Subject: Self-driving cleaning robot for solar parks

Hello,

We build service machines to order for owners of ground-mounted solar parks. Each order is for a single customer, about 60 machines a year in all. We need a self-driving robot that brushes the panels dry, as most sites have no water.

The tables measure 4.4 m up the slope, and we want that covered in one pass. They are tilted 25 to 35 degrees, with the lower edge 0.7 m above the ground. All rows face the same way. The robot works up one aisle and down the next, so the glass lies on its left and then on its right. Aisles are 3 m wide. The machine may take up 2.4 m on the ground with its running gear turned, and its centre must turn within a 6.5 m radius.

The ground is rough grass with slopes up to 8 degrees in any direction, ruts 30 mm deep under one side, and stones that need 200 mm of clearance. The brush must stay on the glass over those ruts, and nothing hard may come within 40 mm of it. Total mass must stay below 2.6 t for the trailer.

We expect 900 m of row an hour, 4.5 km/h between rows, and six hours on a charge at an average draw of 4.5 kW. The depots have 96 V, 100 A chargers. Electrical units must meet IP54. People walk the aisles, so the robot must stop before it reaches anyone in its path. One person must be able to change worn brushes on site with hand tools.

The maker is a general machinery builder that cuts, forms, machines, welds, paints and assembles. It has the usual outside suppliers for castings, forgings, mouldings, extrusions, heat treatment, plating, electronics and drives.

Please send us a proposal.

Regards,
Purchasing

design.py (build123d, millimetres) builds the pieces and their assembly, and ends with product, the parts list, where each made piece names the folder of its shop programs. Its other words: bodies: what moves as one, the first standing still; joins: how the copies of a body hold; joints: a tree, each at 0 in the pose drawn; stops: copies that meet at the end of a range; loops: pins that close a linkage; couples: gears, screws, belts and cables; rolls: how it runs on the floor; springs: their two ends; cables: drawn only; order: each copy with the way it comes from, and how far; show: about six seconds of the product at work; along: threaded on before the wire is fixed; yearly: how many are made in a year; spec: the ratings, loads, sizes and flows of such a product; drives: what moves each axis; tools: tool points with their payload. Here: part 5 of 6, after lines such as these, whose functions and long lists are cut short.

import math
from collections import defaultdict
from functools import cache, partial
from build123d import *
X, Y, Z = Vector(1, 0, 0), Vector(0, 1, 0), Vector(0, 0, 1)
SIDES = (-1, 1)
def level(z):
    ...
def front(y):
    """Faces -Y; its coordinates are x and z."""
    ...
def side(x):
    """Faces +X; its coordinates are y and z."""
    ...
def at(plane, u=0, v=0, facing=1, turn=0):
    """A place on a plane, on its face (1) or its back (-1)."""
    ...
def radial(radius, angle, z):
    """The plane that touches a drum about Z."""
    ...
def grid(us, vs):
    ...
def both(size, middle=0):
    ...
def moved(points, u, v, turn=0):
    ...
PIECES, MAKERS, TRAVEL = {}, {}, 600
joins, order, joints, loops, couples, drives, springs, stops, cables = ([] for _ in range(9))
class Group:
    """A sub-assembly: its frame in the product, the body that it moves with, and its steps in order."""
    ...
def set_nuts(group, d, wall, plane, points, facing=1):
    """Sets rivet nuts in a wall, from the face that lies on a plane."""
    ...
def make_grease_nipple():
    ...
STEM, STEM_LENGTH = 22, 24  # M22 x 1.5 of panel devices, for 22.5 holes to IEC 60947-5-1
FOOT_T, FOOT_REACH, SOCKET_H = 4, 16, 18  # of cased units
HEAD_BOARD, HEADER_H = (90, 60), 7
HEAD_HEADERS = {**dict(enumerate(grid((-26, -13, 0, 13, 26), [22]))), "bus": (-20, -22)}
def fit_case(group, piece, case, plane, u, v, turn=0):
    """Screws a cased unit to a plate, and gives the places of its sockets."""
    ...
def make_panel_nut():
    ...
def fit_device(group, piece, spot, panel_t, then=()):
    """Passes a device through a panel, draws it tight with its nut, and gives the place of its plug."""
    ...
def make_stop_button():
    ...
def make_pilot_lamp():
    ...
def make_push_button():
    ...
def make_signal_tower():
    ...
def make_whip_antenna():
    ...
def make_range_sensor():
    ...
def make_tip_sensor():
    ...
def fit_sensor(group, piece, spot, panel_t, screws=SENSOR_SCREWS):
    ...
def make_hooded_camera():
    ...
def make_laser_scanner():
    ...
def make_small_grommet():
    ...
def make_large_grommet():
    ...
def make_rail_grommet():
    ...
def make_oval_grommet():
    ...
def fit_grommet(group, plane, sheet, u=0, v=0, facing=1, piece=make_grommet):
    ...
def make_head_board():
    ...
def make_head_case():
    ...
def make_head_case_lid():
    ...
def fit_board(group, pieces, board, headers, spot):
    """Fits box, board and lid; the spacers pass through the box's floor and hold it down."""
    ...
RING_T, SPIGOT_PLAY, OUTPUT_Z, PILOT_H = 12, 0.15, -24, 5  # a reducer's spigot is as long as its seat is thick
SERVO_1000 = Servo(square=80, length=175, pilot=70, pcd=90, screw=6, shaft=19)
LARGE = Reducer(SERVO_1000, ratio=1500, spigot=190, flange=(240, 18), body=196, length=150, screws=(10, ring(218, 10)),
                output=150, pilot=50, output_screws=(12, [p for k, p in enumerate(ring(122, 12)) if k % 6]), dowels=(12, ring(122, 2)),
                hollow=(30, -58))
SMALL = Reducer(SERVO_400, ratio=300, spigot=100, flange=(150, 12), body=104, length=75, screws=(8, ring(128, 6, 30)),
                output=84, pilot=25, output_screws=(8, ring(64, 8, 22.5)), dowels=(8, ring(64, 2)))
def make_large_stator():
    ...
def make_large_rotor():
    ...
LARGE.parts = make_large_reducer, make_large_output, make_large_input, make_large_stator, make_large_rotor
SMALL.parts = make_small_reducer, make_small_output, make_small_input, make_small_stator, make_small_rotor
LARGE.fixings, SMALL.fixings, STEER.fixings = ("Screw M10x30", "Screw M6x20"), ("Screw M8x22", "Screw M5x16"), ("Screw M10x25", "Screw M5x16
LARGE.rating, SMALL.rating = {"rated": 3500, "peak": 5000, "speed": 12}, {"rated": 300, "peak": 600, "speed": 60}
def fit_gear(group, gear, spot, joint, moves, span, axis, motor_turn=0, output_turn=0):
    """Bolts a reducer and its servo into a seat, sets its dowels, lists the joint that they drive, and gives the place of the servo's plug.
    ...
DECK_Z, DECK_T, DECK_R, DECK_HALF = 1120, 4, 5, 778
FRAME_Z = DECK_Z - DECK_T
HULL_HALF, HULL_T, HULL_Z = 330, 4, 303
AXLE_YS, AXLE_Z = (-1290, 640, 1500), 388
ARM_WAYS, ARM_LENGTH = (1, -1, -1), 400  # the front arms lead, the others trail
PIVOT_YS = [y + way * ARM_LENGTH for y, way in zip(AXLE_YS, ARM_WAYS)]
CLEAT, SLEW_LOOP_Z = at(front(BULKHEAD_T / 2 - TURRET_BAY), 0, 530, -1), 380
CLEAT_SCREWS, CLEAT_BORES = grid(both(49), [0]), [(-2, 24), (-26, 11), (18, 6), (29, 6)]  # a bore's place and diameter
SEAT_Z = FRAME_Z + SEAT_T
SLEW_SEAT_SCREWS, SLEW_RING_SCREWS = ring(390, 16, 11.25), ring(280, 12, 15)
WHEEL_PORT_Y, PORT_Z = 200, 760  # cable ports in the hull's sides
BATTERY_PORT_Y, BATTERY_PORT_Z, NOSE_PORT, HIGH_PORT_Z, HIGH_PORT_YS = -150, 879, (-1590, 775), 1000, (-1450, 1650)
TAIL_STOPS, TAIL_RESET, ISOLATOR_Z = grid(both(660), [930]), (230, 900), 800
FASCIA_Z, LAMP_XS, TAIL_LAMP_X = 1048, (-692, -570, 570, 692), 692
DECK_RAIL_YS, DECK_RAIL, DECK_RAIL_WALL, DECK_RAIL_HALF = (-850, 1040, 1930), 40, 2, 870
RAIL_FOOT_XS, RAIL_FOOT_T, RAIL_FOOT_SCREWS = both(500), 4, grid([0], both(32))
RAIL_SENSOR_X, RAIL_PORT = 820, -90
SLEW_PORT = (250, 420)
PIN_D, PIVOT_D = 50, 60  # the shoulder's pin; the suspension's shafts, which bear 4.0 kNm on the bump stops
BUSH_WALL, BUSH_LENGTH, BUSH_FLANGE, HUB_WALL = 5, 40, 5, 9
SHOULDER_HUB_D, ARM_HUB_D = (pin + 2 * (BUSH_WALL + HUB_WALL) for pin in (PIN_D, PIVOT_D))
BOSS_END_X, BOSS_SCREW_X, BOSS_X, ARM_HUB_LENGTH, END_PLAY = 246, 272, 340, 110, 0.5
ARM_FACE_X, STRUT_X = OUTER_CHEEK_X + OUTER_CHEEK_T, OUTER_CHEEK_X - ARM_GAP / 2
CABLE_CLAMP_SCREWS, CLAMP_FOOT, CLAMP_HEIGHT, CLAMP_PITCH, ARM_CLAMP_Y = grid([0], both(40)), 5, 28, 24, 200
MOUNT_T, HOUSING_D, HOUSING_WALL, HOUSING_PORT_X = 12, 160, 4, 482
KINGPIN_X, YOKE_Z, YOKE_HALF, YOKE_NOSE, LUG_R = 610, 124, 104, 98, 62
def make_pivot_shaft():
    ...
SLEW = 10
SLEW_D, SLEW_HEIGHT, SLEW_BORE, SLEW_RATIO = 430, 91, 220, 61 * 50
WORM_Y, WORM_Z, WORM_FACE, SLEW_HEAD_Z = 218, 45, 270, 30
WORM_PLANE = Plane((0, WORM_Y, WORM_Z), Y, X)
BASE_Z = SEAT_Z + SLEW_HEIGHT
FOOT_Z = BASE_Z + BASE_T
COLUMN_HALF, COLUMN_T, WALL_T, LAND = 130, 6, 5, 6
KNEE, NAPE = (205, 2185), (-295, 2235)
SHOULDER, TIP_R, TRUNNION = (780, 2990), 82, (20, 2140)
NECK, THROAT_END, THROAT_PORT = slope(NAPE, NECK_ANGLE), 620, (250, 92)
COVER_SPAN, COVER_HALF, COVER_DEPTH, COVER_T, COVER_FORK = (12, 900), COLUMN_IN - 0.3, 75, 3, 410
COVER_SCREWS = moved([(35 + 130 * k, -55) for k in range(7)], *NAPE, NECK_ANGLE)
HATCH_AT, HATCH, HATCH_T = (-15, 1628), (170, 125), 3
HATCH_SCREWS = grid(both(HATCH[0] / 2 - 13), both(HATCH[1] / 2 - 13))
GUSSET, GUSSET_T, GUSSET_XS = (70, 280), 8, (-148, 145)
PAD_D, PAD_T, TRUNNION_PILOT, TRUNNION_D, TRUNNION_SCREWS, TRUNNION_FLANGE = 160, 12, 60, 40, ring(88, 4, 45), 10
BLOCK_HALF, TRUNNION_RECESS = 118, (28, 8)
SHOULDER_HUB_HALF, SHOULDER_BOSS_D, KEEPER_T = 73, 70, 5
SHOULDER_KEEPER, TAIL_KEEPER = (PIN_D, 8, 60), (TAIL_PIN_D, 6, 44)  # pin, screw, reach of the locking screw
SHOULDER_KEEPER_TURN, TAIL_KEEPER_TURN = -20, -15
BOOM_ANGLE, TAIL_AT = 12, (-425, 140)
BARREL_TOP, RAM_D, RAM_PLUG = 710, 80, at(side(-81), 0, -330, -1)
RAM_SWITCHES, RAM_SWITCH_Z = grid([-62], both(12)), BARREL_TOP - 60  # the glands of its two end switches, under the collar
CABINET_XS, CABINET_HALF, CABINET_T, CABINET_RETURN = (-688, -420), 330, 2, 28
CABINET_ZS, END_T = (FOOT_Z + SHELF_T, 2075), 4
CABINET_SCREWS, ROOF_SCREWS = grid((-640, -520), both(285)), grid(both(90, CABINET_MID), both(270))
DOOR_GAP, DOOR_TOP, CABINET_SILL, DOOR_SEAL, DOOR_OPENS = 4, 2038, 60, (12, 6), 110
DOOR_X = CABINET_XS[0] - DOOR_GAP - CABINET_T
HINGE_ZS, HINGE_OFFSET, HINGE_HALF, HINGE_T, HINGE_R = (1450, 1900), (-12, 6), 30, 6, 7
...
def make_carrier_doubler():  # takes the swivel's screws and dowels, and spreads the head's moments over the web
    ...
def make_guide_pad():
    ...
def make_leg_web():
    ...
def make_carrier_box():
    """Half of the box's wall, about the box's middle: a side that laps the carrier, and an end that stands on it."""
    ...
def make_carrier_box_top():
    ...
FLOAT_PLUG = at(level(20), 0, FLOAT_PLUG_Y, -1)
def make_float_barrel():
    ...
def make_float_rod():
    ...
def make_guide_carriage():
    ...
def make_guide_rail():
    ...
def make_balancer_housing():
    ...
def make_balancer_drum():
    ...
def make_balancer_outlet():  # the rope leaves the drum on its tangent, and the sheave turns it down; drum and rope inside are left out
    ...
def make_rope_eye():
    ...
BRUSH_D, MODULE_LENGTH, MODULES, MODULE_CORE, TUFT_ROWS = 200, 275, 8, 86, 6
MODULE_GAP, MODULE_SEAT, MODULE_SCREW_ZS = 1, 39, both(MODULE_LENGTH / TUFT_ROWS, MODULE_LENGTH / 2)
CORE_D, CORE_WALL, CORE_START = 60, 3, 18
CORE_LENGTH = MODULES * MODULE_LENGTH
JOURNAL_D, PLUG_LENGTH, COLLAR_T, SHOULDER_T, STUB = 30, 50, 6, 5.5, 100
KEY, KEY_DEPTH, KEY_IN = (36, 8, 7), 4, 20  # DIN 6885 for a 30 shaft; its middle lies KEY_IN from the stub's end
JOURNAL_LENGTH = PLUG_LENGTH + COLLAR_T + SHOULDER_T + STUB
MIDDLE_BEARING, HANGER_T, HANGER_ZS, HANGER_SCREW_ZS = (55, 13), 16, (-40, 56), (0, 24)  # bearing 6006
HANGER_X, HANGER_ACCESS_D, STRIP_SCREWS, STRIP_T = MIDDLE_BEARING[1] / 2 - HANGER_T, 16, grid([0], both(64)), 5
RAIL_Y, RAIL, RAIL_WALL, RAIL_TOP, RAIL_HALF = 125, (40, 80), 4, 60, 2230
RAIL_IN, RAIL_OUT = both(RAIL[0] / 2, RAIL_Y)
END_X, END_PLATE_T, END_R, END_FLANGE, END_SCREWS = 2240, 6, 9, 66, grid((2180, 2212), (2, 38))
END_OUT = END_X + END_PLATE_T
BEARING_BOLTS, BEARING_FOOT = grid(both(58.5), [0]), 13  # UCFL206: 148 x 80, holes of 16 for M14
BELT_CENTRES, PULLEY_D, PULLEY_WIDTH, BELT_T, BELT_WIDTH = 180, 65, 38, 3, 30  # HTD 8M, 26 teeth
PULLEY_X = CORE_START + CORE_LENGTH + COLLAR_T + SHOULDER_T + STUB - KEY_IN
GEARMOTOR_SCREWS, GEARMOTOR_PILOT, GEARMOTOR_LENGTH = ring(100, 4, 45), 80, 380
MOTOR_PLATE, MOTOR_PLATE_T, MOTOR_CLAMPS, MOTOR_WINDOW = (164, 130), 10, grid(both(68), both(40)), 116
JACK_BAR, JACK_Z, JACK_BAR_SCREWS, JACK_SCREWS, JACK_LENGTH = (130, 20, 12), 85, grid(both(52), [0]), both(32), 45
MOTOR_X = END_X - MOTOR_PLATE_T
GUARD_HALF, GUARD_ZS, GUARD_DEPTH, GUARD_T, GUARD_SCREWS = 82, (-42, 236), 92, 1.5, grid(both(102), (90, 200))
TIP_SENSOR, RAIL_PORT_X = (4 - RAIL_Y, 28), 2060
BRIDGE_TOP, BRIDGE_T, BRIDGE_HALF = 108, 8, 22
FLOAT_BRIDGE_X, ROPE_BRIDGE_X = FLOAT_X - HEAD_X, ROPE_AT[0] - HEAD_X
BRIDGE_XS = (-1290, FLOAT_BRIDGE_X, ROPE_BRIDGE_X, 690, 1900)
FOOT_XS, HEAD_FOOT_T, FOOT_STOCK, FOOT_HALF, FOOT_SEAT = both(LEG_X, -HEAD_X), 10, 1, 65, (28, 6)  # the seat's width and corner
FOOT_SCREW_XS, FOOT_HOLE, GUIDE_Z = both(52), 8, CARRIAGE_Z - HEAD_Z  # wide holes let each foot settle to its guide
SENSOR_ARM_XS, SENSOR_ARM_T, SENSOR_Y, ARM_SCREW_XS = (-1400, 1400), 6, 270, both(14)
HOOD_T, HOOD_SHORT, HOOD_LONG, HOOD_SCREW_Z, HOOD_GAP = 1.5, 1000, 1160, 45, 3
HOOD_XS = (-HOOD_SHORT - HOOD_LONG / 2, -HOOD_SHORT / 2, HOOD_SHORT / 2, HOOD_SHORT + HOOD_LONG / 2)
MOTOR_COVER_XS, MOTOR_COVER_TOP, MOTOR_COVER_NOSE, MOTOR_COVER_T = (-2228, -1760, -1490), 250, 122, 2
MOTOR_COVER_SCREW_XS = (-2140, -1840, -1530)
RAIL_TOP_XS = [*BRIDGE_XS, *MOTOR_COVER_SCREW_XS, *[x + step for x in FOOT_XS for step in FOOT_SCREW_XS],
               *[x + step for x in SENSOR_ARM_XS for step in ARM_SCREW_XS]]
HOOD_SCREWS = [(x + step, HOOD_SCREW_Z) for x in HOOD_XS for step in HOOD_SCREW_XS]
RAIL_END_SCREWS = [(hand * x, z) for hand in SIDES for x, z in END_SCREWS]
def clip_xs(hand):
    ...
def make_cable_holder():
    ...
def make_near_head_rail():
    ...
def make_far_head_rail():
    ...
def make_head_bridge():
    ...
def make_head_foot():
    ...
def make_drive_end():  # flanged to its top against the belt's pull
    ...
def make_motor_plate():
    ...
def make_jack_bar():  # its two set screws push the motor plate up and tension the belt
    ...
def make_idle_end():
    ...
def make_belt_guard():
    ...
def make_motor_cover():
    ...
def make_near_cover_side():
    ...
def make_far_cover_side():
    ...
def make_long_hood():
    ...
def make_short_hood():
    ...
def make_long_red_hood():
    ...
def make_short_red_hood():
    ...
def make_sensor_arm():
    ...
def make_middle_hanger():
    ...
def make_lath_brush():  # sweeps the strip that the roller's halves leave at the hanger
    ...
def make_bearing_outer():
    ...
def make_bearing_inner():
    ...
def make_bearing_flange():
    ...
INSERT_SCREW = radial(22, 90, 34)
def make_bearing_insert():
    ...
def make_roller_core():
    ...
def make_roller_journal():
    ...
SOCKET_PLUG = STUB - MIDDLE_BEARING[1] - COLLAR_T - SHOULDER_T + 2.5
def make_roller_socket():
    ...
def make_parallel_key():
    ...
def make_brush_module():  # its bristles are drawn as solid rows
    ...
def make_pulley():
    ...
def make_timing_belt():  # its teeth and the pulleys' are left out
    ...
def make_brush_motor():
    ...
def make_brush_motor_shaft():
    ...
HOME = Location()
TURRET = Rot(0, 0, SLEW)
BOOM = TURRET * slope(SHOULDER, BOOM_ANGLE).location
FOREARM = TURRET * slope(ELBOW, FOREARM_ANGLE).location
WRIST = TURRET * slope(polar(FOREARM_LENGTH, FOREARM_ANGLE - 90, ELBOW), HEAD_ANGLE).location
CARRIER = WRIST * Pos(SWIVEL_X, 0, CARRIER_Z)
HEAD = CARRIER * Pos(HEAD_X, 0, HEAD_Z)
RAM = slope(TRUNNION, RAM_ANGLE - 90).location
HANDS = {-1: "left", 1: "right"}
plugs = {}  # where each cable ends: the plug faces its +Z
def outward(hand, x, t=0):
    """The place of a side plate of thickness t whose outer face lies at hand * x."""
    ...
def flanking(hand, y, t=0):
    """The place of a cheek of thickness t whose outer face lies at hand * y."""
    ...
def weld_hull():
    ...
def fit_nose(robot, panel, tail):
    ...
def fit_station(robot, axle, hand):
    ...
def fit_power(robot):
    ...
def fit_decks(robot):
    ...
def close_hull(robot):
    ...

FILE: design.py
def weld_column():
    column = Group("column", TURRET, "turret")
    base = column.put(make_column_base, Pos(0, 0, FOOT_Z) * Rot(180, 0, 0), Z)
    walls = [column.put(make_column_front, HOME, Z, weld=[base]), column.put(make_column_back, at(side(NAPE[0] + LAND)), Z, weld=[base])]
    sides = []
    for hand, piece in zip(SIDES, (make_near_column_side, make_far_column_side)):
        flank = Group(f"column flank {HANDS[hand]}", TURRET, "turret")
        plate = flank.put(piece, flanking(hand, COLUMN_HALF, COLUMN_T))
        flank.put(make_shoulder_boss, at(front(hand * SHOULDER_BOSS_Y), *SHOULDER, -hand), Y * -hand, weld=[plate])
        flank.put(make_trunnion_pad, at(front(hand * COLUMN_HALF), *TRUNNION, -hand), weld=[plate])
        column.mount(flank, Y * hand)
        sides.append(plate)
        joins.extend([plate, other, "weld"] for other in (base, *walls))
        for x in GUSSET_XS:
            column.put(make_column_gusset, Plane((x, hand * COLUMN_HALF, FOOT_Z), Y * hand, X * hand).location, Y * hand, weld=[base, plate])
        column.put(make_column_gusset, at(front(hand * 80), THROAT_START[0], FOOT_Z), X, weld=[base, walls[0]])
    column.put(make_cabinet_shelf, Pos(0, 0, FOOT_Z), weld=[base])
    column.put(make_mast_bracket, HOME, -X, weld=walls[1:])
    column.put(make_sensor_plate, at(front(SENSOR_PLATE_Y)), X, weld=walls[:1])
    for hand, plate in zip(SIDES, sides):
        set_nuts(column, SHOULDER_KEEPER[1], plate, front(hand * COLUMN_HALF), SHOULDER_LOCK, -hand)
    fit_grommet(column, THROAT, walls[0], *THROAT_PORT, -1)
    fit_grommet(column, side(NAPE[0] + LAND), walls[1], 0, CABINET_PORT_Z, -1)
    column.pour(make_base_grout, at(level(BASE_Z), facing=-1), base)
    return column


def fit_slew(robot, turret_seat):
    turret = Group("turret", TURRET, "turret")
    turret.mount(weld_column(), Z)
    slew = Group("slew drive", Pos(0, 0, SEAT_Z), "chassis")
    names = [slew.copy(make_slew_housing, HOME), slew.copy(make_slew_ring, TURRET, "turret"), slew.copy(make_slew_worm, WORM_PLANE.location, "slew rotor")]
    slew.step(names, Z)
    face = WORM_PLANE.offset(WORM_FACE)
    motor = slew.unit(face.location, [(make_large_stator, None), (make_large_rotor, "slew rotor")])
    slew.fasten("Screw M6x20", face.offset(SERVO_1000.flange_t), SERVO_1000.screws)
    turret.mount(slew, -Z)
    turret.fasten("Screw M16x80", level(SEAT_Z + SLEW_HEAD_Z), SLEW_RING_SCREWS, -1)
    robot.pour(make_seat_grout, Pos(0, 0, SEAT_Z), turret_seat)
    robot.mount(turret, Z)
    robot.fasten("Screw M16x40", level(FRAME_Z), SLEW_SEAT_SCREWS, -1, then=(Y * -20, Z * -2 * TRAVEL))
    robot.joint("slew", "chassis", "turret", (0, 0, BASE_Z), Z, [-170 - SLEW, 170 - SLEW])
    slew.joint("slew rotor", "chassis", "slew rotor", WORM_PLANE.origin, X)
    couples.append({"follows": "slew rotor", "drive": "slew", "ratio": SLEW_RATIO, "between": [names[2], names[1]], "unit": True})
    drives.append({"joint": "slew", "by": motor, "rated": 3000, "peak": 5000, "speed": 5.9, "brake": True})
    plugs["slew motor"] = slew.frame * face.location * SERVO_1000.plug


def fit_door(turret, wall):
    door, face, inside = Group("cabinet door", TURRET, "door"), side(DOOR_X), side(DOOR_X + CABINET_T)
    sheet = door.put(make_cabinet_door, at(face))
    door.put(make_door_seal, at(inside), glue=[sheet])
    for name, piece, points in (("pilot lamp", make_pilot_lamp, PILOT_LAMPS), ("button", make_push_button, BUTTONS), ("door stop", make_stop_button, [DOOR_STOP])):
        plugs[name] = [fit_device(door, piece, at(face, *point, -1), CABINET_T) for point in points]
    door.put(make_door_handle, at(face, *DOOR_HANDLE, -1))
    door.fasten("Screw M5x10", inside, moved(HANDLE_SCREWS, *DOOR_HANDLE))
    hinges = [door.unit(Pos(*HINGE_AT, z), [(make_hinge_leaf, "turret"), (make_hinge_wing, None)], -X) for z in HINGE_ZS]
    door.fasten("Button screw M5x8", inside, DOOR_HINGE_SCREWS)
    spots = {f"lock {k + 1}": at(face, *point, -1) for k, point in enumerate(LOCKS)}
    locks = {name: door.unit(spot, [(make_lock_body, None), (make_lock_core, name)]) for name, spot in spots.items()}
    for spot in spots.values():
        door.put(make_panel_nut, at(Plane(spot).offset(-CABINET_T), facing=-1), travel=2 * STEM_LENGTH)
    for name, spot in spots.items():
        cam = door.put(make_lock_cam, spot, X, name)
        door.fasten("Button screw M5x8", Plane(spot).offset(-LOCK_DEPTH - 0.1 - CAM_T), facing=-1, body=name)
        door.joint(name, "door", name, spot.position, -X, [0, LOCK_TURN], holds_by=[cam, wall])
        stops.extend({"joint": name, "at": angle, "between": locks[name]} for angle in (0, LOCK_TURN))
    turret.mount(door, Y, CAM_LAP + 1, then=[X * -TRAVEL])  # it is slid on sideways, which hooks the cams behind the wall's return
    turret.fasten("Screw M5x16", front(CABINET_HALF + HINGE_T), HINGE_NUTS, -1)
    turret.joint("door", "turret", "door", (*HINGE_AT, HINGE_ZS[0]), -Z, [0, DOOR_OPENS], after=dict.fromkeys(locks, LOCK_TURN), holds_by=[cam, wall])
    stops.append({"joint": "door", "at": DOOR_OPENS, "between": hinges[0]})

def fit_cabinet(turret):
    cabinet = Group("cabinet", TURRET, "turret")
    wall = cabinet.put(make_cabinet_wall, HOME)
    floor = cabinet.put(make_cabinet_floor, Pos(0, 0, CABINET_ZS[0]), -Z, weld=[wall])
    top = cabinet.put(make_cabinet_top, Pos(0, 0, CABINET_ZS[1] - CABINET_T), weld=[wall])
    for z, end in ((CABINET_ZS[0], floor), (CABINET_ZS[1] - CABINET_SILL, top)):
        cabinet.put(make_cabinet_sill, at(side(CABINET_XS[0]), 0, z), -X, weld=[wall, end])
    set_nuts(cabinet, 6, top, level(CABINET_ZS[1]), ROOF_SCREWS)
    set_nuts(cabinet, 5, wall, front(CABINET_HALF), HINGE_NUTS, -1)
    fit_grommet(cabinet, side(CABINET_XS[1]), wall, 0, CABINET_PORT_Z)
    turret.mount(cabinet, Z)
    turret.fasten("Screw M6x10", level(CABINET_ZS[0] + END_T), CABINET_SCREWS, then=(Z * 100, X * -TRAVEL))
    rack = Group("cabinet rack", TURRET, "turret")
    rack.put(make_mounting_plate, MOUNTING_PLANE.offset(-MOUNTING_T).location)
    for name, unit, case, u, v in CABINET_UNITS:
        plugs[name] = fit_case(rack, unit, case, MOUNTING_PLANE, u, v)
    turret.mount(rack, -X, 20, then=(Z * -50, X * -TRAVEL))
    back = side(CABINET_XS[1])
    turret.fasten("Button screw M6x10", back, moved(MOUNTING_SCREWS, 0, MOUNTING_Z))
    turret.put(make_cabinet_cooler, at(back, *COOLER_AT))
    turret.fasten("Screw M5x12", back.offset(FOOT_T), moved(COOLER_SCREWS, *COOLER_AT))
    turret.put(make_conduit, Pos(0, 0, CONDUIT_Z), -Y)
    turret.fasten("Screw M6x10", front(CABINET_T - CABINET_HALF), moved(CONDUIT_SCREWS, CONDUIT_XS[0], CONDUIT_Z), -1, then=(Y * 50, Z * 60, X * -TRAVEL))
    turret.fasten("Screw M6x14", front(-COLUMN_HALF - CONDUIT_FLANGE), moved(CONDUIT_SCREWS, CONDUIT_XS[1], CONDUIT_Z))
    fit_door(turret, wall)
    turret.put(make_cabinet_roof, Pos(0, 0, CABINET_ZS[1]))
    turret.fasten("Button screw M6x12", level(CABINET_ZS[1] + CABINET_T), ROOF_SCREWS)


def fit_pin(group, pin, keeper_piece, keeper, centre, half, turn):
    """Drives a pin through a fork, and locks it with a keeper at each end."""
    group.put(pin, at(front(half), *centre, turn=turn), -Y)
    d, (in_pin, in_plate) = keeper[1], keeper_screws(keeper)
    for hand in SIDES:
        spot = Plane(flanking(hand, half + KEEPER_T, KEEPER_T) * Pos(*centre) * Rot(0, 0, turn))
        group.put(keeper_piece, spot.location, Y * hand)
        face = spot.offset(KEEPER_T if hand < 0 else 0)
        group.fasten(f"Button screw M{d}x{2 * d + 4}", face, in_pin + in_plate, -hand)


def fit_cap(group, piece, diameter, spot, depth):
    group.put(piece, spot, Plane(spot).z_dir * -1)
    for angle in CAP_SCREWS:
        group.fasten("Button screw M4x8", Plane(spot * radial(cap_inside(diameter) + CAN_T, angle, depth - 9).location))


def line_port(group, tube, axis, diameter, port, facing=1, wall=DRUM_WALL):
    """Fits a grommet in a drum's port, from outside (1) or inside (-1)."""
    radius = diameter / 2 - (wall + 3 if facing < 0 else 0)
    fit_grommet(group, Plane(axis * radial(radius, *port).location), tube, facing=facing)


def build_boom():
    boom, axis = Group("boom", BOOM, "boom"), at(front(-BOOM_HALF), *ELBOW_AT, -1)
    tube = boom.put(make_boom_drum, axis)
    flanges = [boom.put(make_boom_top, HOME, -X, weld=[tube]), boom.put(make_boom_bottom, HOME, -X, weld=[tube])]
    cheeks = []
    for hand, piece in zip(SIDES, (make_near_boom_cheek, make_far_boom_cheek)):
        flank = Group(f"boom flank {HANDS[hand]}", BOOM, "boom")
        cheeks.append(flank.put(piece, flanking(hand, BOOM_HALF, BOOM_T)))
        flank.put(make_tail_boss, at(front(hand * TAIL_BOSS_Y), *TAIL_AT, -hand), Y * -hand, weld=cheeks[-1:])
        boom.mount(flank, Y * hand)
        joins.extend([cheeks[-1], other, "weld"] for other in (tube, *flanges))
    hub_spot = at(front(SHOULDER_HUB_HALF), turn=SHOULDER_NIPPLE)
    hub = boom.put(make_shoulder_hub, hub_spot, weld=cheeks)
    boom.put(make_elbow_ring, at(front(-BOOM_HALF - RING_T), *ELBOW_AT, -1), -Y, weld=[tube])
    for hand, plate in zip(SIDES, cheeks):
        boom.put(make_shoulder_bush, at(front(hand * (SHOULDER_HUB_HALF - BUSH_LENGTH)), facing=-hand), press=[hub])
        set_nuts(boom, 6, plate, front(hand * BOOM_HALF), TAIL_LOCK + (BOOM_NUTS if hand < 0 else []), -hand)
    boom.put(make_grease_nipple, hub_spot * radial(SHOULDER_HUB_D / 2, 0, SHOULDER_HUB_HALF).location)
    fit_grommet(boom, level(BOOM_ZS[0] + LAND), flanges[1], BOOM_ENTRY_X, 0, -1, make_cable_boot)
    fit_grommet(boom, front(-BOOM_HALF), cheeks[0], *BOOM_EXIT, piece=make_oval_grommet)
    line_port(boom, tube, axis, BOOM_DRUM_D, BOOM_PORT, -1)
    plugs["elbow motor"] = fit_gear(boom, LARGE, axis, "elbow", "forearm", [-35, 75], -Y)
    fit_cap(boom, make_motor_can, BOOM_DRUM_D, at(front(CAN_YS[1]), *ELBOW_AT), CAN_YS[1] - CAN_YS[0])
    cheek = front(-BOOM_HALF)
    boom.put(make_hatch, at(cheek, *BOOM_HATCH))
    boom.fasten("Button screw M6x16", cheek.offset(HATCH_T), moved(HATCH_SCREWS, *BOOM_HATCH))
    fit_clamp(boom, at(cheek, *CABLE_CLAMP_AT), "Screw M6x16")
    return boom


def fit_shoulder(turret):
    barrel, _, ram = unit = [turret.copy(piece, RAM, body) for piece, body in ((make_cylinder_barrel, "cylinder"), (make_cylinder_collar, "cylinder"), (make_cylinder_rod, "ram"))]
    turret.step([*unit, turret.copy(make_rod_bearing, RAM * ROD_EYE, "ram")], Plane(RAM).z_dir)
    for hand in SIDES:
        spot = at(front(hand * (BLOCK_HALF + END_PLAY - TRUNNION_REACH)), *TRUNNION, -hand)
        turret.put(make_trunnion_pin, spot)
        turret.fasten("Screw M8x20", Plane(spot).offset(TRUNNION_SHANK + TRUNNION_FLANGE), TRUNNION_SCREWS)
        turret.put(make_grease_nipple, spot * Pos(0, 0, TRUNNION_NIPPLE_Z))
    cover = Group("neck cover", TURRET, "turret")
    sheet = cover.put(make_neck_cover, NECK.location)
    for hand in SIDES:
        set_nuts(cover, 6, sheet, front(hand * COVER_HALF), COVER_SCREWS, -hand)
    turret.mount(cover, NECK.z_dir)
    for hand in SIDES:
        turret.fasten("Button screw M6x16", front(hand * COLUMN_HALF), COVER_SCREWS, -hand)
    boom = build_boom()
    turret.mount(boom, Z)
    fit_pin(turret, make_shoulder_pin, make_shoulder_keeper, SHOULDER_KEEPER, SHOULDER, COLUMN_HALF, SHOULDER_KEEPER_TURN)
    tail = Group("tail", BOOM, "boom")
    fit_pin(tail, make_tail_pin, make_tail_keeper, TAIL_KEEPER, TAIL_AT, BOOM_HALF, TAIL_KEEPER_TURN)
    turret.steps += tail.steps
    turret.joint("shoulder", "turret", "boom", (SHOULDER[0], 0, SHOULDER[1]), -Y, [-50, 20])
    turret.joint("cylinder swing", "turret", "cylinder", (TRUNNION[0], 0, TRUNNION[1]), -Y, [-6, 2])
    turret.joint("ram", "cylinder", "ram", (RAM * Pos(0, 0, BARREL_TOP)).position, Plane(RAM).z_dir, [-145, 375], "slide")
    loops.append({"between": ["ram", "boom"], "at": tail.point(TAIL_AT[0], 0, TAIL_AT[1]), "axis": tail.way(Y)})
    # 25 kN (40 at the peak) on the shortest lever, 355; 50 mm/s on the longest, 447
    # Inside the cylinder a 10:1 gear drives a screw of 10 mm lead: the worst held load, 8.2 kNm, asks 3.7 Nm at most of the brake on the 4.8 Nm servo
    drives.append({"joint": "shoulder", "by": [barrel, ram], "rated": 8800, "peak": 14000, "speed": 6.4, "brake": True})
    plugs["shoulder motor"] = TURRET * RAM * RAM_PLUG


def fit_column_sensors(turret):
    face = front(SENSOR_PLATE_Y - SENSOR_PLATE_T)
    plugs["neck"] = [fit_sensor(turret, make_hooded_camera, at(face, *point, turn=CAMERA_DIP), SENSOR_PLATE_T) for point in NECK_CAMERAS]
    for piece, (x, z, turn) in zip((make_laser_scanner, make_range_camera), NECK_SCANNERS):
        plugs["neck"].append(fit_sensor(turret, piece, at(face, x, z, turn=turn), SENSOR_PLATE_T))
    plugs["mast"] = [fit_device(turret, piece, Pos(MAST_X, y, MAST_Z), MAST_T)
                     for piece, y in zip((make_signal_tower, make_whip_antenna, make_whip_antenna), (TOWER_Y, *WHIP_YS))]
    hatch = turret.put(make_hatch, at(front(-COLUMN_HALF), *HATCH_AT))
    turret.put(make_hatch_pull, at(front(-COLUMN_HALF - HATCH_T), *HATCH_AT), glue=[hatch])
    turret.fasten("Button screw M6x10", front(-COLUMN_HALF - HATCH_T), moved(HATCH_SCREWS, *HATCH_AT))


def fit_forearm(robot):
    forearm = Group("forearm", FOREARM, "forearm")
    hub = forearm.put(make_elbow_hub, at(front(ELBOW_DRUM_Y), facing=-1, turn=FOREARM_ANGLE - BOOM_ANGLE), -Y)
    tube = forearm.put(make_elbow_drum, at(front(ELBOW_DRUM_Y)), weld=[hub])
    far = forearm.put(make_forearm_cheek, at(front(FOREARM_YS[1])), -Z, weld=[tube])
    walls = [forearm.put(make_forearm_wall, outward(hand, FOREARM_WALL_X + FOREARM_T, FOREARM_T), -Y, weld=[tube, far]) for hand in SIDES]
    near = forearm.put(make_forearm_cheek, at(front(FOREARM_YS[0] + FOREARM_T)), weld=[tube, *walls])
    axis = at(front(WRIST_RING_Y), 0, -FOREARM_LENGTH)
    barrel = forearm.put(make_wrist_barrel, axis, -Z, weld=[near, *walls])
    forearm.put(make_wrist_ring, axis * Pos(0, 0, -RING_T), Y, weld=[barrel, far])
    for facing, port in ((1, ELBOW_PORT), (-1, ELBOW_OUTLET)):
        line_port(forearm, tube, at(front(ELBOW_DRUM_Y)), ELBOW_DRUM_D, port, facing, ELBOW_DRUM_WALL)
    line_port(forearm, barrel, axis, BARREL_D, BARREL_INLET, -1)
    plugs["tilt motor"] = fit_gear(forearm, LARGE, axis, "tilt", "wrist", [-90, 60], -Y, 90, HEAD_ANGLE - FOREARM_ANGLE)
    fit_cap(forearm, make_wrist_cap, BARREL_D, at(front(BARREL_CAP_Y), 0, -FOREARM_LENGTH, -1), CAP_DEPTH)
    robot.mount(forearm, forearm.way(-Y))
    elbow = Group("elbow", FOREARM, "forearm")
    elbow.fasten("Screw M12x30", front(ELBOW_DRUM_Y), moved(LARGE.output_screws, 0, 0, BOOM_ANGLE - FOREARM_ANGLE))
    fit_cap(elbow, make_elbow_cap, ELBOW_DRUM_D, at(front(ELBOW_CAP_Y), facing=-1), CAP_DEPTH)
    robot.steps += elbow.steps


def fit_wrist(robot):
    box = Group("wrist box", WRIST, "wrist")
    plate = box.put(make_tilt_plate, at(front(-WRIST_HALF)))
    back = box.put(make_tower_back, at(side(WRIST_BOX_XS[1])), Y, weld=[plate])
    wrap = box.put(make_wrist_wrap, HOME, Y, weld=[plate, back])
    bottom = box.put(make_wrist_floor, Pos(0, 0, WRIST_BOX_ZS[0]), Y, weld=[plate, back, wrap])
    box.put(make_lid_frame, at(front(WRIST_HALF + LID_T)), Y, weld=[wrap, bottom, back])
    floor = box.put(make_swivel_seat, Pos(SWIVEL_X, 0, TOWER_FOOT), X, weld=[back])
    walls = [box.put(make_tower_side, flanking(hand, TOWER_HALF + TOWER_SIDE_T, TOWER_SIDE_T), Y * hand, weld=[back, floor]) for hand in SIDES]
    for hand, wall, z in zip(SIDES, walls, TOWER_PORT_ZS):
        set_nuts(box, 5, wall, front(hand * (TOWER_HALF + TOWER_SIDE_T)), TOWER_SCREWS, -hand)
        fit_grommet(box, side(TOWER_X), back, 0, z, piece=make_large_grommet)
    plugs["swivel motor"] = fit_gear(box, SMALL, Pos(SWIVEL_X, 0, SWIVEL_Z), "swivel", "carrier", [-90, 90], Z, 180)
    box.put(make_tower_cover, HOME, X)
    for hand in SIDES:
        box.fasten("Button screw M5x12", front(hand * TOWER_COVER_HALF), TOWER_SCREWS, -hand)
    wrist = Group("wrist", WRIST, "wrist")
    wrist.mount(box, Y)
    wrist.fasten("Screw M12x25", front(-WRIST_HALF), LARGE.output_screws, -1)
    lid, inside = Group("wrist lid", WRIST, "wrist"), front(WRIST_HALF + LID_T)
    lid.put(make_wrist_lid, at(inside.offset(-LID_T)))
    for name, unit, case, u, v in LID_UNITS:
        plugs[name] = fit_case(lid, unit, case, inside, u, v, 90)
    wrist.mount(lid, Y)
    wrist.fasten("Button screw M6x12", inside.offset(-LID_T), LID_SCREWS, -1)
    robot.steps += wrist.steps


def fit_carrier(robot):
    carrier, underside = Group("carrier", CARRIER, "carrier"), level(-CARRIER_T)
    channel = carrier.put(make_carrier, HOME)
    webs = [carrier.put(make_leg_web, outward(hand, LEG_WEB_X, CARRIER_T), X * hand, weld=[channel]) for hand in SIDES]
    pads = [at(front(hand * CARRIER_HALF), x, CARRIAGE_Z, -hand) for x, hand in grid(both(LEG_X), SIDES)]
    for spot in pads:
        carrier.put(make_guide_pad, spot, weld=[channel])
    carrier.put(make_carrier_doubler, HOME)
    carrier.fasten_on_washers("Screw M8x16", 8, underside, DOUBLER_SCREWS, -1)
    for port in CARRIER_PORTS:
        fit_grommet(carrier, level(0), channel, *port, piece=make_small_grommet)
    for (hand, web), y in grid(list(zip(SIDES, webs)), both(CARRIER_LANE_Y)):
        fit_grommet(carrier, side(hand * LEG_WEB_X), web, y, CARRIER_LANE_Z, hand, make_small_grommet)
    for point in CARRIER_CLAMPS:
        fit_clamp(carrier, at(underside, *point, -1), "Screw M6x10")
    for pad in pads:
        carrier.unit(spot := pad * Pos(0, 0, GUIDE_PAD_T), [(make_guide_carriage, None), (make_guide_rail, "head")])
        carrier.fasten("Screw M6x20", Plane(spot).offset(CARRIAGE_FLANGE), CARRIAGE_SCREWS)
    carrier.unit(Pos(LEG_X, 0), [(make_balancer_housing, None), (make_balancer_drum, None), (make_balancer_outlet, None)])
    carrier.fasten("Screw M8x20", underside, moved(BALANCER_SCREWS, LEG_X, 0), -1)
    cylinder = carrier.unit(Pos(FLOAT_X, 0), [(make_float_barrel, None), (make_float_rod, "head")])
    carrier.fasten("Screw M6x14", level(8), moved(FLOAT_SCREWS, FLOAT_X, 0))
    plugs["head board"] = fit_board(carrier, (make_head_case, make_head_board, make_head_case_lid), HEAD_BOARD, HEAD_HEADERS, Pos(*HEAD_BOARD_AT))
    box = Group("carrier box", CARRIER, "carrier")
    top = box.put(make_carrier_box_top, Pos(0, 0, CARRIER_BOX_TOP))
    first = box.put(make_carrier_box, Pos(CARRIER_BOX_X, 0), -Z, weld=[top])
    box.put(make_carrier_box, Pos(CARRIER_BOX_X, 0) * Rot(0, 0, 180), -Z, weld=[top, first])
    carrier.mount(box, Z)
    for hand in SIDES:
        carrier.fasten("Button screw M5x8", front(hand * (CARRIER_HALF + CARRIER_BOX_T)), CARRIER_BOX_SCREWS, -hand)
    swivel = Group("swivel", CARRIER, "carrier")
    swivel.mount(carrier, -Z)
    swivel.fasten("Screw M8x25", level(0), SMALL.output_screws, -1)
    robot.steps += swivel.steps
    carrier.joint("float", "carrier", "head", (FLOAT_X, 0, 0), Z, [-FLOAT, FLOAT], "slide")
    drives.append({"joint": "float", "by": cylinder, "rated": 1500, "peak": 3000, "speed": 500, "brake": True})
    plugs["float motor"] = CARRIER * Pos(FLOAT_X, 0) * FLOAT_PLUG


def on_roller(x, facing=1, z=0):
    """A place on the roller's axis, or z above it, with the keyway up."""
    return Plane((x, 0, z), Z, X * facing).location


KEY_SPOT = radial(JOURNAL_D / 2 - KEY_DEPTH, 0, JOURNAL_LENGTH - KEY_IN).location


def roller_half(hand):
    half = Group(f"roller {'upper' if hand > 0 else 'lower'}", HEAD, "brush")
    core = half.put(make_roller_core, on_roller(hand * CORE_START, hand))
    inner, reach = (make_roller_journal, PLUG_LENGTH) if hand > 0 else (make_roller_socket, SOCKET_PLUG)
    half.put(inner, on_roller(hand * (CORE_START + reach), -hand), press=[core])
    half.put(make_roller_journal, on_roller(hand * (CORE_START + CORE_LENGTH - PLUG_LENGTH), hand), press=[core])
    for k in range(MODULES):
        upper = on_roller(hand * (CORE_START + k * MODULE_LENGTH), hand)
        shells = upper, upper * Pos(0, 0, MODULE_LENGTH) * Rot(0, 180, 0)
        for spot in shells:
            half.put(make_brush_module, spot, Plane(spot).x_dir)
        for spot in shells:
            half.fasten("Screw M6x80", Plane(spot * at(side(MODULE_SEAT), 0, MODULE_SCREW_ZS[0])))
    return half

def build_head():
    head = Group("head", HEAD, "head")
    head.mount(roller_half(1), X)
    hanger = Group("hanger", HEAD, "head")
    plate = hanger.put(make_middle_hanger, at(side(HANGER_X)))
    joins.append([hanger.unit(on_roller(0), [(make_bearing_outer, None), (make_bearing_inner, "brush")])[0], plate, "press"])
    lath = at(level(HANGER_ZS[0]), HANGER_X + HANGER_T / 2, 0, -1)
    hanger.put(make_lath_brush, lath)
    hanger.fasten("Screw M5x12", Plane(lath).offset(STRIP_T), STRIP_SCREWS)
    head.mount(hanger, -X)
    head.put(make_parallel_key, on_roller(CORE_START + PLUG_LENGTH, -1) * KEY_SPOT, body="brush")
    head.mount(roller_half(-1), -X)
    for hand, piece in zip(SIDES, (make_near_head_rail, make_far_head_rail)):
        rail, flank = Group(piece.title.lower(), HEAD, "head"), front(hand * RAIL_OUT)
        tube = rail.put(piece, Pos(0, hand * RAIL_Y, RAIL_TOP - RAIL[1]))
        set_nuts(rail, 6, tube, level(RAIL_TOP), grid(RAIL_TOP_XS, [hand * RAIL_Y]))
        set_nuts(rail, 6, tube, flank, RAIL_END_SCREWS, -hand)
        set_nuts(rail, 5, tube, flank, HOOD_SCREWS, -hand)
        for x in clip_xs(hand):
            fit_grommet(rail, level(RAIL_TOP), tube, x, hand * RAIL_Y, piece=make_cable_holder)
        if hand < 0:
            fit_grommet(rail, level(RAIL_TOP), tube, RAIL_PORT_X, -RAIL_Y, piece=make_rail_grommet)
        head.mount(rail, Y * hand)
        head.fasten("Screw M8x20", front(hand * (RAIL_IN + RAIL_WALL)), grid([0], HANGER_SCREW_ZS), -hand, then=[Y * hand * RAIL[0]])
    for hand, piece in zip(SIDES, (make_drive_end, make_idle_end)):
        end = Group(piece.title.lower(), HEAD * at(side(hand * END_X), facing=hand), "head")
        end.put(piece, HOME)
        end.unit(Pos(0, 0, END_PLATE_T), [(make_bearing_flange, None), (make_bearing_insert, "brush")])
        end.fasten("Screw M14x40", level(0), BEARING_BOLTS, -1)
        end.fasten("Lock nut M14", level(END_PLATE_T + BEARING_FOOT), BEARING_BOLTS)
        if hand > 0:
            plugs["tip"] = fit_device(end, make_tip_sensor, Pos(*TIP_SENSOR, END_PLATE_T), END_PLATE_T)
        else:
            spot = Pos(0, BELT_CENTRES, -MOTOR_PLATE_T)
            end.put(make_motor_plate, spot, -Z)
            end.fasten("Screw M8x16", level(END_PLATE_T), moved(MOTOR_CLAMPS, 0, BELT_CENTRES))
            motor = end.unit(spot * Rot(0, 0, 90), [(make_brush_motor, None), (make_brush_motor_shaft, "brush motor")], -Z)
            end.fasten("Screw M8x22", level(0), moved(GEARMOTOR_SCREWS, 0, BELT_CENTRES))
            end.put(make_jack_bar, Pos(0, JACK_Z, -JACK_BAR[2]), -Z)
            end.fasten("Screw M6x16", level(END_PLATE_T), moved(JACK_BAR_SCREWS, 0, JACK_Z))
            end.fasten(f"Set screw M6x{JACK_LENGTH}", front(BELT_CENTRES - MOTOR_PLATE[1] / 2 - JACK_LENGTH), grid(JACK_SCREWS, [-JACK_BAR[2] / 2]))
        head.mount(end, X * hand)
        for flank in SIDES:
            head.fasten("Screw M6x16", front(flank * (RAIL_OUT + END_PLATE_T)), [(hand * x, z) for x, z in END_SCREWS], -flank)
        head.fasten("Set screw M6x8", level(JOURNAL_D / 2 + 8), [(hand * (END_OUT + INSERT_SCREW.origin.Z), 0)], body="brush")
    head.put(make_parallel_key, on_roller(PLUG_LENGTH - CORE_START - CORE_LENGTH, -1) * KEY_SPOT, body="brush", travel=40)
    pulleys = []
    for z, body in ((0, "brush"), (BELT_CENTRES, "brush motor")):
        pulleys.append(head.put(make_pulley, on_roller(-PULLEY_X, -1, z), body=body))
        head.fasten("Set screw M6x12", level(z + JOURNAL_D / 2 - KEY_DEPTH + KEY[2] + 12), [(-PULLEY_X, 0)], body=body)
    belt = head.put(make_timing_belt, at(side(-PULLEY_X), facing=-1))
    head.steps[-1]["in_place"] = "wound"  # an endless belt, looped over the pulleys with the motor slid down
    head.put(make_belt_guard, at(side(-END_OUT), facing=-1))
    head.fasten("Button screw M5x8", side(-END_OUT - GUARD_T), GUARD_SCREWS, -1)
    top = level(RAIL_TOP)
    cover = Group("motor cover", HEAD, "head")
    lid = cover.put(make_motor_cover, HOME)
    for piece in (make_near_cover_side, make_far_cover_side):
        cover.put(piece, HOME, -Z, weld=[lid])
    head.mount(cover, Z)
    head.fasten("Button screw M6x12", top.offset(MOTOR_COVER_T), grid(MOTOR_COVER_SCREW_XS, both(RAIL_Y)))
    for x in BRIDGE_XS:
        head.put(make_head_bridge, Pos(x, 0))
    head.fasten("Screw M6x20", top.offset(BRIDGE_T), grid(BRIDGE_XS, both(RAIL_Y)))
    head.put(make_rope_eye, Pos(ROPE_BRIDGE_X, ROPE_AT[1], BRIDGE_TOP + BRIDGE_T))
    plugs["range"] = []
    for hand in SIDES:
        turn = Rot(0, 0, 90 - 90 * hand)
        for x, piece in zip(HOOD_XS, (make_long_hood, make_short_red_hood, make_short_hood, make_long_red_hood)):
            head.put(piece, Pos(x, 0) * turn, Y * hand)
        head.fasten("Button screw M5x12", front(hand * (RAIL_OUT + HOOD_T)), HOOD_SCREWS, -hand)
        for x in SENSOR_ARM_XS:
            head.put(make_sensor_arm, Pos(x, 0, RAIL_TOP) * turn)
            head.fasten("Screw M6x16", top.offset(SENSOR_ARM_T), grid([x + step for step in ARM_SCREW_XS], [hand * RAIL_Y]))
            plugs["range"].append(fit_device(head, make_range_sensor, at(top, x, hand * SENSOR_Y, -1), SENSOR_ARM_T))
    head.joint("brush", "head", "brush", (0, 0, 0), X)
    head.joint("brush motor", "head", "brush motor", (-END_X, 0, BELT_CENTRES), X)
    couples.append({"follows": "brush motor", "drive": "brush", "between": pulleys[::-1], "belt": belt})
    # The gearbox's 10:1 at 90% makes 43 Nm up to 300 rpm, and 36 Nm at the top speed of 350
    drives.append({"joint": "brush", "by": motor, "rated": 43, "peak": 100, "speed": 2100, "brake": False})
    plugs["brush motor"] = HEAD * at(side(GEARMOTOR_LENGTH + 16 - MOTOR_X), 0, BELT_CENTRES)
    return head


def build_robot():
    robot = Group("robot", HOME, "chassis")
    hull, panel, tail, turret_seat = weld_hull()
    robot.mount(hull, Z)
    for y in PIVOT_YS:
        robot.put(make_pivot_shaft, at(side(0), y, AXLE_Z))
        robot.fasten("Set screw M8x12", level(AXLE_Z - PIVOT_D / 2 - 12), grid(both(BOSS_SCREW_X), [y]), -1)
    fit_nose(robot, panel, tail)
    for axle, hand in grid(range(len(AXLE_YS)), SIDES):
        fit_station(robot, axle, hand)
    fit_power(robot)
    fit_decks(robot)
    fit_slew(robot, turret_seat)
    close_hull(robot)
    turret = Group("arm", TURRET, "turret")
    fit_cabinet(turret)
    fit_shoulder(turret)
    fit_column_sensors(turret)
    robot.steps += turret.steps
    fit_forearm(robot)
    fit_wrist(robot)
    fit_carrier(robot)
    hang = Group("hang", HEAD, "head")
    for x, hand in grid(FOOT_XS, SIDES):
        hang.put(make_head_foot, Pos(x, 0) * Rot(0, 0, 90 - 90 * hand), Y * hand, travel=150)
        hang.fasten("Screw M6x20", front(hand * (GUIDE_SEAT_Y - FOOT_STOCK + HEAD_FOOT_T)), moved(GUIDE_SCREWS, x, GUIDE_Z), -hand)
    hang.mount(build_head(), -Z)
    for step, hand in grid(FOOT_SCREW_XS, SIDES):
        hang.fasten_on_washers("Screw M6x25", 6, level(RAIL_TOP - FOOT_STOCK + HEAD_FOOT_T), moved(grid(FOOT_XS, [hand * RAIL_Y]), step, 0),
                               then=(X * step, Y * hand * TRAVEL))
    hang.fasten("Screw M6x16", level(BRIDGE_TOP + BRIDGE_T + 8), moved(FLOAT_FOOT_SCREWS, FLOAT_BRIDGE_X, 0))
    order.extend(robot.steps + hang.steps)


build_robot()



BEND = 3.2  # a cable's bend radius, in diameters
BATTERY_LEAD, FEED, HEAD_FEED, POWER, MOTOR, DATA, SIGNAL = 28, 24, 16, 14, 11, 7, 6  # two power cores of 50, 25, 6, 4 and 2.5 mm2; data; signals
LANE_X, LANE_Z, LANE_PITCH, LANE_LEAD = 235, 790, 18, 100  # the looms lie in the corners of the bulkheads' windows; their ties are left out
PACK_LANE_X, PACK_LANE_Z, DOOR_LOOP_Y, DOOR_LOOP_Z = 195, 975, 250, 1380


def on(body, frame, *corners):
    """Corners of a cable's way that move with a body; a fourth number is the radius there."""
    return [(body, (frame * Pos(*c[:3])).position, c[3] if len(c) > 3 else 0) for c in corners]


def fixed(*corners):
    return on("chassis", HOME, *corners)


def out_of(plug, length=0, body="chassis"):
    return on(body, plug, *[(0, 0, z) for z in sorted({0, length})])


def local(plug, frame):
    return tuple((frame.inverse() * plug).position)


def beside(way, offset):
    """A way that keeps its place in a bundle along another; the offset lies across its first leg."""
    legs = [(b[1] - a[1]).normalized() for a, b in zip(way, way[1:])]
    corners = []
    for (body, point, radius), a, b in zip(way, [legs[0], *legs], [*legs, legs[-1]]):
        inward = offset.dot((b - a).normalized()) / math.sqrt((1 + a.dot(b)) / 2) if radius else 0
        offset -= a * (offset.dot(a + b) / a.dot(a + b))
        corners.append((body, point + offset, radius - inward))
        offset -= b * offset.dot(b)
    return corners


def cable(d, *ways, finish="black rubber"):
    """Lists a cable along ways, with its corners rounded."""
    corners = [corner for way in ways for corner in way]
    legs = [(b[1] - a[1]).normalized() for a, b in zip(corners, corners[1:])]
    through = []
    for (body, point, radius), a, b in zip(corners, [legs[0], *legs], [*legs, legs[-1]]):
        back = (radius or BEND * d) * (b - a).length / (b + a).length
        ends = [(point - a * back, a), (point + b * back, b)] if back > 0.1 else [(point, a)]
        through += [[body, [round(v, 1) for v in p], [round(v, 3) for v in way]] for p, way in ends]
    cables.append({"d": d, "finish": finish, "through": through})


def socket(unit, number, length=0, body="chassis"):
    return out_of(plugs[unit][number], length, body)


def loom(d, start, end, lane, hand=0):
    """A cable in the hull between two sockets or ways, at the height of a lane: along one side, or straight across."""
    a, b, z = start[-1][1], end[-1][1], LANE_Z + lane * LANE_PITCH
    lead = math.copysign(LANE_LEAD, b.Y - a.Y)
    along = [(hand * LANE_X, a.Y + lead, z), (hand * LANE_X, b.Y - lead, z)] if hand else []
    start, end = (way + fixed((p.X, p.Y, z)) if len(way) == 1 else way for way, p in ((start, a), (end, b)))
    cable(d, start, fixed(*along), end[::-1])


def through_side(plug, port, across, up):
    """From a device outside the hull in through a high port, at a place in that port."""
    x, y, z = plug.position
    hand, level_z = math.copysign(1, x), HIGH_PORT_Z + up
    start = out_of(plug) + fixed((x, y, level_z)) if Plane(plug).z_dir.Z < -0.5 else out_of(plug, 90)
    return start + fixed((hand * (HULL_HALF + 70), port + across, level_z), (hand * (HULL_HALF - 90), port + across, level_z))


def through_nose(plug):
    """From a device on the nose panel in through the port behind it."""
    (x, _, z), (y, port_z) = plug.position, NOSE_PORT
    return out_of(plug) + fixed((x, y, z), (math.copysign(LANE_X, x), y, 2 * port_z - z))


def wire_wheels():
    """Each motor's cable drops beside its arm's pivot and is clamped to the arm, inboard of the tyre at full lock."""
    for axle, hand in grid(range(len(AXLE_YS)), SIDES):
        name, y, way = f"wheel {axle + 1} {HANDS[hand]}", AXLE_YS[axle], ARM_WAYS[axle]
        port, driver, x, z = y + way * (WHEEL_PORT_Y + 7), plugs[name][1 + hand], hand * (ARM_FACE_X + CLAMP_HEIGHT), AXLE_Z + CLAMP_PITCH / 2
        inside, drop, entry = [(driver.position.X, port, PORT_Z - 8)] if axle else [], y + way * (ARM_CLAMP_Y + 90), hand * HOUSING_PORT_X
        holder, sag = (f"{name} arm", 0) if axle else (f"{name} knuckle", 55)
        cable(POWER, out_of(driver), fixed((driver.position.X, driver.position.Y, PORT_Z - 8), *inside, (x, port, PORT_Z - 8)),
              on(f"{name} arm", HOME, (x, drop + way * 30, 600), (x, drop, z), (x, y + way * (ARM_CLAMP_Y - 35), z), (entry, y + way * 110, AXLE_Z - sag)),
              on(holder, HOME, (entry, y, AXLE_Z)), out_of(plugs[f"{name} motor"], body=holder))
        feed = socket("power box", axle if hand < 0 else 5 - axle)
        loom(POWER, feed, socket(name, 1 - hand), (3, 4, 0)[axle], hand if axle == 0 else 0)
    for hand in SIDES:
        name, arm, port, clear = f"steering {HANDS[hand]}", f"wheel 1 {HANDS[hand]} arm", AXLE_YS[0] + WHEEL_PORT_Y - 7, hand * (KINGPIN_X - 120)
        x, y, _ = plugs[name][1 + hand].position
        cable(MOTOR, socket(name, 1 + hand), fixed((x, y, PORT_Z + 9), (hand * 250, port, PORT_Z + 9), (clear, port, PORT_Z + 9)),
              on(arm, HOME, (clear, port - 80, 660)), out_of(plugs[f"{name} motor"], 74, arm)[::-1])


def wire_hull():
    for d, start, end, lane, hand in ((MOTOR, ("power box", 7), ("steering left", 2), 1, -1), (MOTOR, ("steering left", 1), ("steering right", 0), 9, 0),
                                      (MOTOR, ("power box", 8), ("slew", 0), 8, 1), (MOTOR, ("power box", 10), ("control converter", 0), 9, -1),
                                      (MOTOR, ("control converter", 1), ("vehicle controller", 14), 5, 0), (DATA, ("control converter", 2), ("computer", 14), -1, 0),
                                      (DATA, ("vehicle controller", 8), ("computer", 5), 5, 0), (DATA, ("vehicle controller", 7), ("power box", 6), 7, -1),
                                      (DATA, ("vehicle controller", 13), ("safety", 5), 0, -1),
                                      (DATA, ("safety", 9), ("power box", 9), -5, 0), (DATA, ("safety", 7), ("power box", 11), 6, 0)):
        loom(d, socket(*start), socket(*end), lane, hand)
    motor_x, _, motor_z = plugs["slew motor"].position
    loom(MOTOR, socket("slew", 2), out_of(plugs["slew motor"]) + fixed((motor_x, SLEW_PORT[1], motor_z), (*SLEW_PORT, motor_z), (*SLEW_PORT, 960)), 9)
    nose, rear = HIGH_PORT_YS
    loom(FEED, socket("charging box", 1), through_nose(plugs["charging inlet"]), 1, 1)
    loom(FEED, socket("power box", 15), socket("charging box", 2), 1, 1)
    loom(DATA, socket("safety", 3), socket("charging box", 0), 5, 1)
    loom(SIGNAL, socket("vehicle controller", 9), through_side(plugs["charging lamp"], nose, -4, -10), 7)
    loom(SIGNAL, socket("safety", 1), out_of(plugs["nose camera"] * Pos(4, 0), 150), -2, -1)
    loom(SIGNAL, socket("safety", 2), out_of(plugs["nose scanner"], 150), -8, -1)
    loom(SIGNAL, socket("safety", 13), out_of(plugs["tail scanner"], 150), -9, 1)
    loom(DATA, socket("computer", 10), out_of(plugs["tail camera"], 250), 5, -1)
    loom(SIGNAL, socket("vehicle controller", 0), through_nose(plugs["key switch"]), -7, -1)
    loom(SIGNAL, socket("vehicle controller", 4), out_of(plugs["fan"], 100) + fixed((0, -1400, 620)), -9)
    loom(SIGNAL, socket("safety", 11), out_of(plugs["reset"], 100), 5)
    loom(SIGNAL, socket("safety", 8), socket("inclinometer", 0), -9)
    for number, plug in enumerate((plugs["nose camera"] * Pos(-4, 0), plugs["pedestal"], plugs["dome"])):
        loom(DATA, socket("computer", number), out_of(plug, 150), number - 1)
    loom(DATA, socket("computer", 3), through_side(plugs["antenna"], nose, 13, -2), 2)
    loom(DATA, socket("computer", 4), through_side(plugs["corner"], nose, 13, 0), 6)
    for hand, name in HANDS.items():
        pack, load = (plugs["isolator"][k] for k in ((0, 1) if hand < 0 else (3, 2)))
        x = hand * PACK_LANE_X
        cable(BATTERY_LEAD, out_of(plugs[f"battery {name}"]), fixed((x, BATTERY_PORT_Y, BATTERY_PORT_Z), (x, 100, PACK_LANE_Z), (x, rear - 90, PACK_LANE_Z)), out_of(pack, 130)[::-1])
        inlet = plugs["power box"][13 if hand < 0 else 14]
        cable(BATTERY_LEAD, out_of(load), fixed((inlet.position.X, inlet.position.Y, ISOLATOR_Z)), out_of(inlet))
        for k, x in enumerate(LAMP_XS[2:]):
            loom(SIGNAL, socket("vehicle controller", (1, 5)[k] if hand < 0 else (2, 3)[k]), through_side(plugs[f"lamp {hand * x}"], nose, 9 * k - 12, 4 + 7 * k), k - 6)
        loom(SIGNAL, socket("vehicle controller", 10 if hand < 0 else 11), through_side(plugs[f"tail lamp {name}"], rear, 8, 6), -3, hand)
        loom(SIGNAL, socket("safety", 12 + 2 * hand), through_side(plugs[f"tail stop {name}"], rear, -8, -6), -7)
        loom(SIGNAL, socket("safety", 2 + 2 * hand), through_side(plugs[f"skirt stop {name}"], nose, 7, 12), -6, hand)
        for k, y in enumerate(DECK_RAIL_YS):
            radar, top = plugs[f"radar {y} {name}"], DECK_Z + RAIL_FOOT_T + DECK_RAIL + SIGNAL
            way = out_of(radar, 40) + fixed((hand * 680, y, top), (hand * 140, y, top), (hand * 10, y + RAIL_PORT, top), (hand * 10, y + RAIL_PORT, 970))
            loom(SIGNAL, socket("computer", 6 + 2 * k + (hand > 0) if k < 2 else 12 + (hand > 0)), way, (8, -4, -5)[k], hand if k else 0)


def turning(*corners):
    return on("turret", TURRET, *corners)


def through_conduit(across, up):
    """From the column's foot into the cabinet, at a place in the conduit's bore."""
    (x0, x1), z = CONDUIT_XS, CONDUIT_Z
    way = turning((x1, -COLUMN_HALF, z), (x1, CONDUIT_Y, z, CONDUIT_BEND), (x0, CONDUIT_Y, z, CONDUIT_BEND), (x0, -CABINET_HALF, z))
    return beside(way, Vector((TURRET * Pos(across, 0, up)).position))[1:-1]


def in_cabinet(start, across, up):
    """From a plug, or the end of a way, in the cabinet down to the conduit, and through it."""
    way = out_of(start, body="turret") if isinstance(start, Location) else start
    _, y, z = local(Pos(way[-1][1]), TURRET)
    x = CONDUIT_XS[0] - across
    return way + turning((x, y, z), (x, y, CONDUIT_Z + up)) + through_conduit(across, up)[::-1]


def off_door(plug, number, top):
    """From a device on the door down beside the hinges, and in a hanging loop up into the cabinet."""
    _, y, z = local(plug, TURRET)
    x, lane = DOOR_X + 46 + 8 * number, DOOR_LOOP_Y + 32 - 8 * number
    return (out_of(plug, body="door") + on("door", TURRET, (x, y, z), (x, lane, z), (x, lane, DOOR_LOOP_Z))
            + turning((x + 56, lane, DOOR_LOOP_Z), (x + 56, lane, top)))


def patch(d, start, end, reach, body, frame, axis):
    """A link between two plugs that face each other or the same way, whose middle leg lies at reach along an axis of the frame."""
    corners = [[reach if k == axis else v for k, v in enumerate(local(plug, frame))] for plug in (start, end)]
    cable(d, out_of(start, body=body), on(body, frame, *corners), out_of(end, body=body))


def wire_turret():
    door_stop = off_door(plugs["door stop"][0], 0, DOOR_LOOP_Z + 70)
    drops = ((FEED, plugs["arm fuses"][5], socket("power box", 12), 0, -21, 2, -1), (MOTOR, plugs["vision"][0], socket("computer", 11), 22, -14, -8, 1),
             (SIGNAL, door_stop, socket("safety", 12), -20, -19, 10, -1), (SIGNAL, plugs["radio"][1], socket("safety", 6), -26, -11, 8, -1))
    for (d, start, source, across, up, lane, hand), (bore_x, _) in zip(drops, CLEAT_BORES):
        x, y, (cleat_x, cleat_y, _) = CONDUIT_XS[1] + across, -30, (CLEAT * Pos(bore_x, 0, CLAMP_HEIGHT)).position
        loop = on("chassis", TURRET, (x, y, SLEW_LOOP_Z)) + fixed((cleat_x, cleat_y, SLEW_LOOP_Z), (cleat_x, cleat_y, LANE_Z + lane * LANE_PITCH))
        loom(d, source, in_cabinet(start, across, up) + turning((x, y, CONDUIT_Z + up)) + loop, lane, hand)
    cable(POWER, in_cabinet(plugs["shoulder"][2], -19, 4), turning((CONDUIT_XS[1] - 19, -40, CONDUIT_Z + 4), (-230, 0, 1450), (-240, 0, 1700)),
          out_of(plugs["shoulder motor"], 85, "cylinder")[::-1])
    for (x, y), bow in zip(RAM_SWITCHES, (10, 24)):
        cable(DATA, on("cylinder", TURRET * RAM, (x, y, RAM_SWITCH_Z), (x, y, 600, 200), (x - bow, y, 400, 400), (x, y, 160, 200), (x, y, 55)))
    for d, start, end, reach in ((POWER, ("arm fuses", 0), ("shoulder", 1), -596), (MOTOR, ("arm fuses", 3), ("elbow", 1), -590),
                                 (MOTOR, ("arm fuses", 1), ("tilt", 0), -554), (DATA, ("arm fuses", 2), ("arm controller", 5), -530),
                                 (DATA, ("vision", 4), ("arm controller", 3), -614), (DATA, ("vision", 5), ("radio", 0), -548)):
        patch(d, plugs[start[0]][start[1]], plugs[end[0]][end[1]], reach, "turret", TURRET, 0)
    for number, (plug, end) in enumerate(zip(plugs["pilot lamp"] + plugs["button"], (2, 0, 12, 9)), 1):
        _, y, z = local(plugs["arm controller"][end], TURRET)
        way = off_door(plug, number, z)
        cable(SIGNAL, way, turning((local(Pos(way[-1][1]), TURRET)[0], y, z)), socket("arm controller", end, body="turret"))

    def out_back(plug, x, y, up):
        return out_of(plug, body="turret") + turning((x, *local(plug, TURRET)[1:]), (x, y, CABINET_PORT_Z + up))

    for k, (plug, end) in enumerate(zip(plugs["mast"], (plugs["arm controller"][13], *plugs["radio"][2:]))):
        x, y, _ = local(plug, TURRET)
        cable(SIGNAL, out_back(end, -524, 9 - 9 * k, 11), turning((CABINET_XS[1] + 25, 9 - 9 * k, CABINET_PORT_Z + 11), (x, y, MAST_Z - 120)), out_of(plug, body="turret"))
    inside, outside = (tuple(THROAT.from_local_coords((*THROAT_PORT, z))) for z in (45, -45))
    x, y, z = inside
    neck = turning((CABINET_XS[1], 0, CABINET_PORT_Z - 5), (-240, 0, CABINET_PORT_Z - 5), (-160, y, CABINET_PORT_Z - 5), (155, y, CABINET_PORT_Z - 5),
                   (155, y, KNEE[1]), inside, outside)
    for k, (plug, (y, up)) in enumerate(zip(plugs["neck"], grid(both(4), both(4)))):
        cable(DATA, out_back(plugs["vision"][7 + k], -600 - 12 * k, y, up - 5), beside(neck, (TURRET * Pos(0, y, up)).position)[1:], out_of(plug, 70, "turret")[::-1])


def up_arm(plug, across, up, y, sag):
    """From a driver through the column and the loop under the shoulder into the boom, where a wave of slack feeds that loop."""
    x, slot = CONDUIT_XS[1] + across, BOOM_ZS[0] + LAND
    mouth = tuple(THROAT.from_local_coords((THROAT_END + 45, y, 32)))
    return (in_cabinet(plug, across, up) + turning((x, y - 20, CONDUIT_Z + up), (160, y, 1500), (160, y, KNEE[1]), mouth, (880 + sag, y, 2690 - sag, 110))
            + on("boom", BOOM, (BOOM_ENTRY_X - 40, y, slot - 130), (BOOM_ENTRY_X, y, slot + 90), (480, y, 165), (640, y, -10), (800, y, 165)))
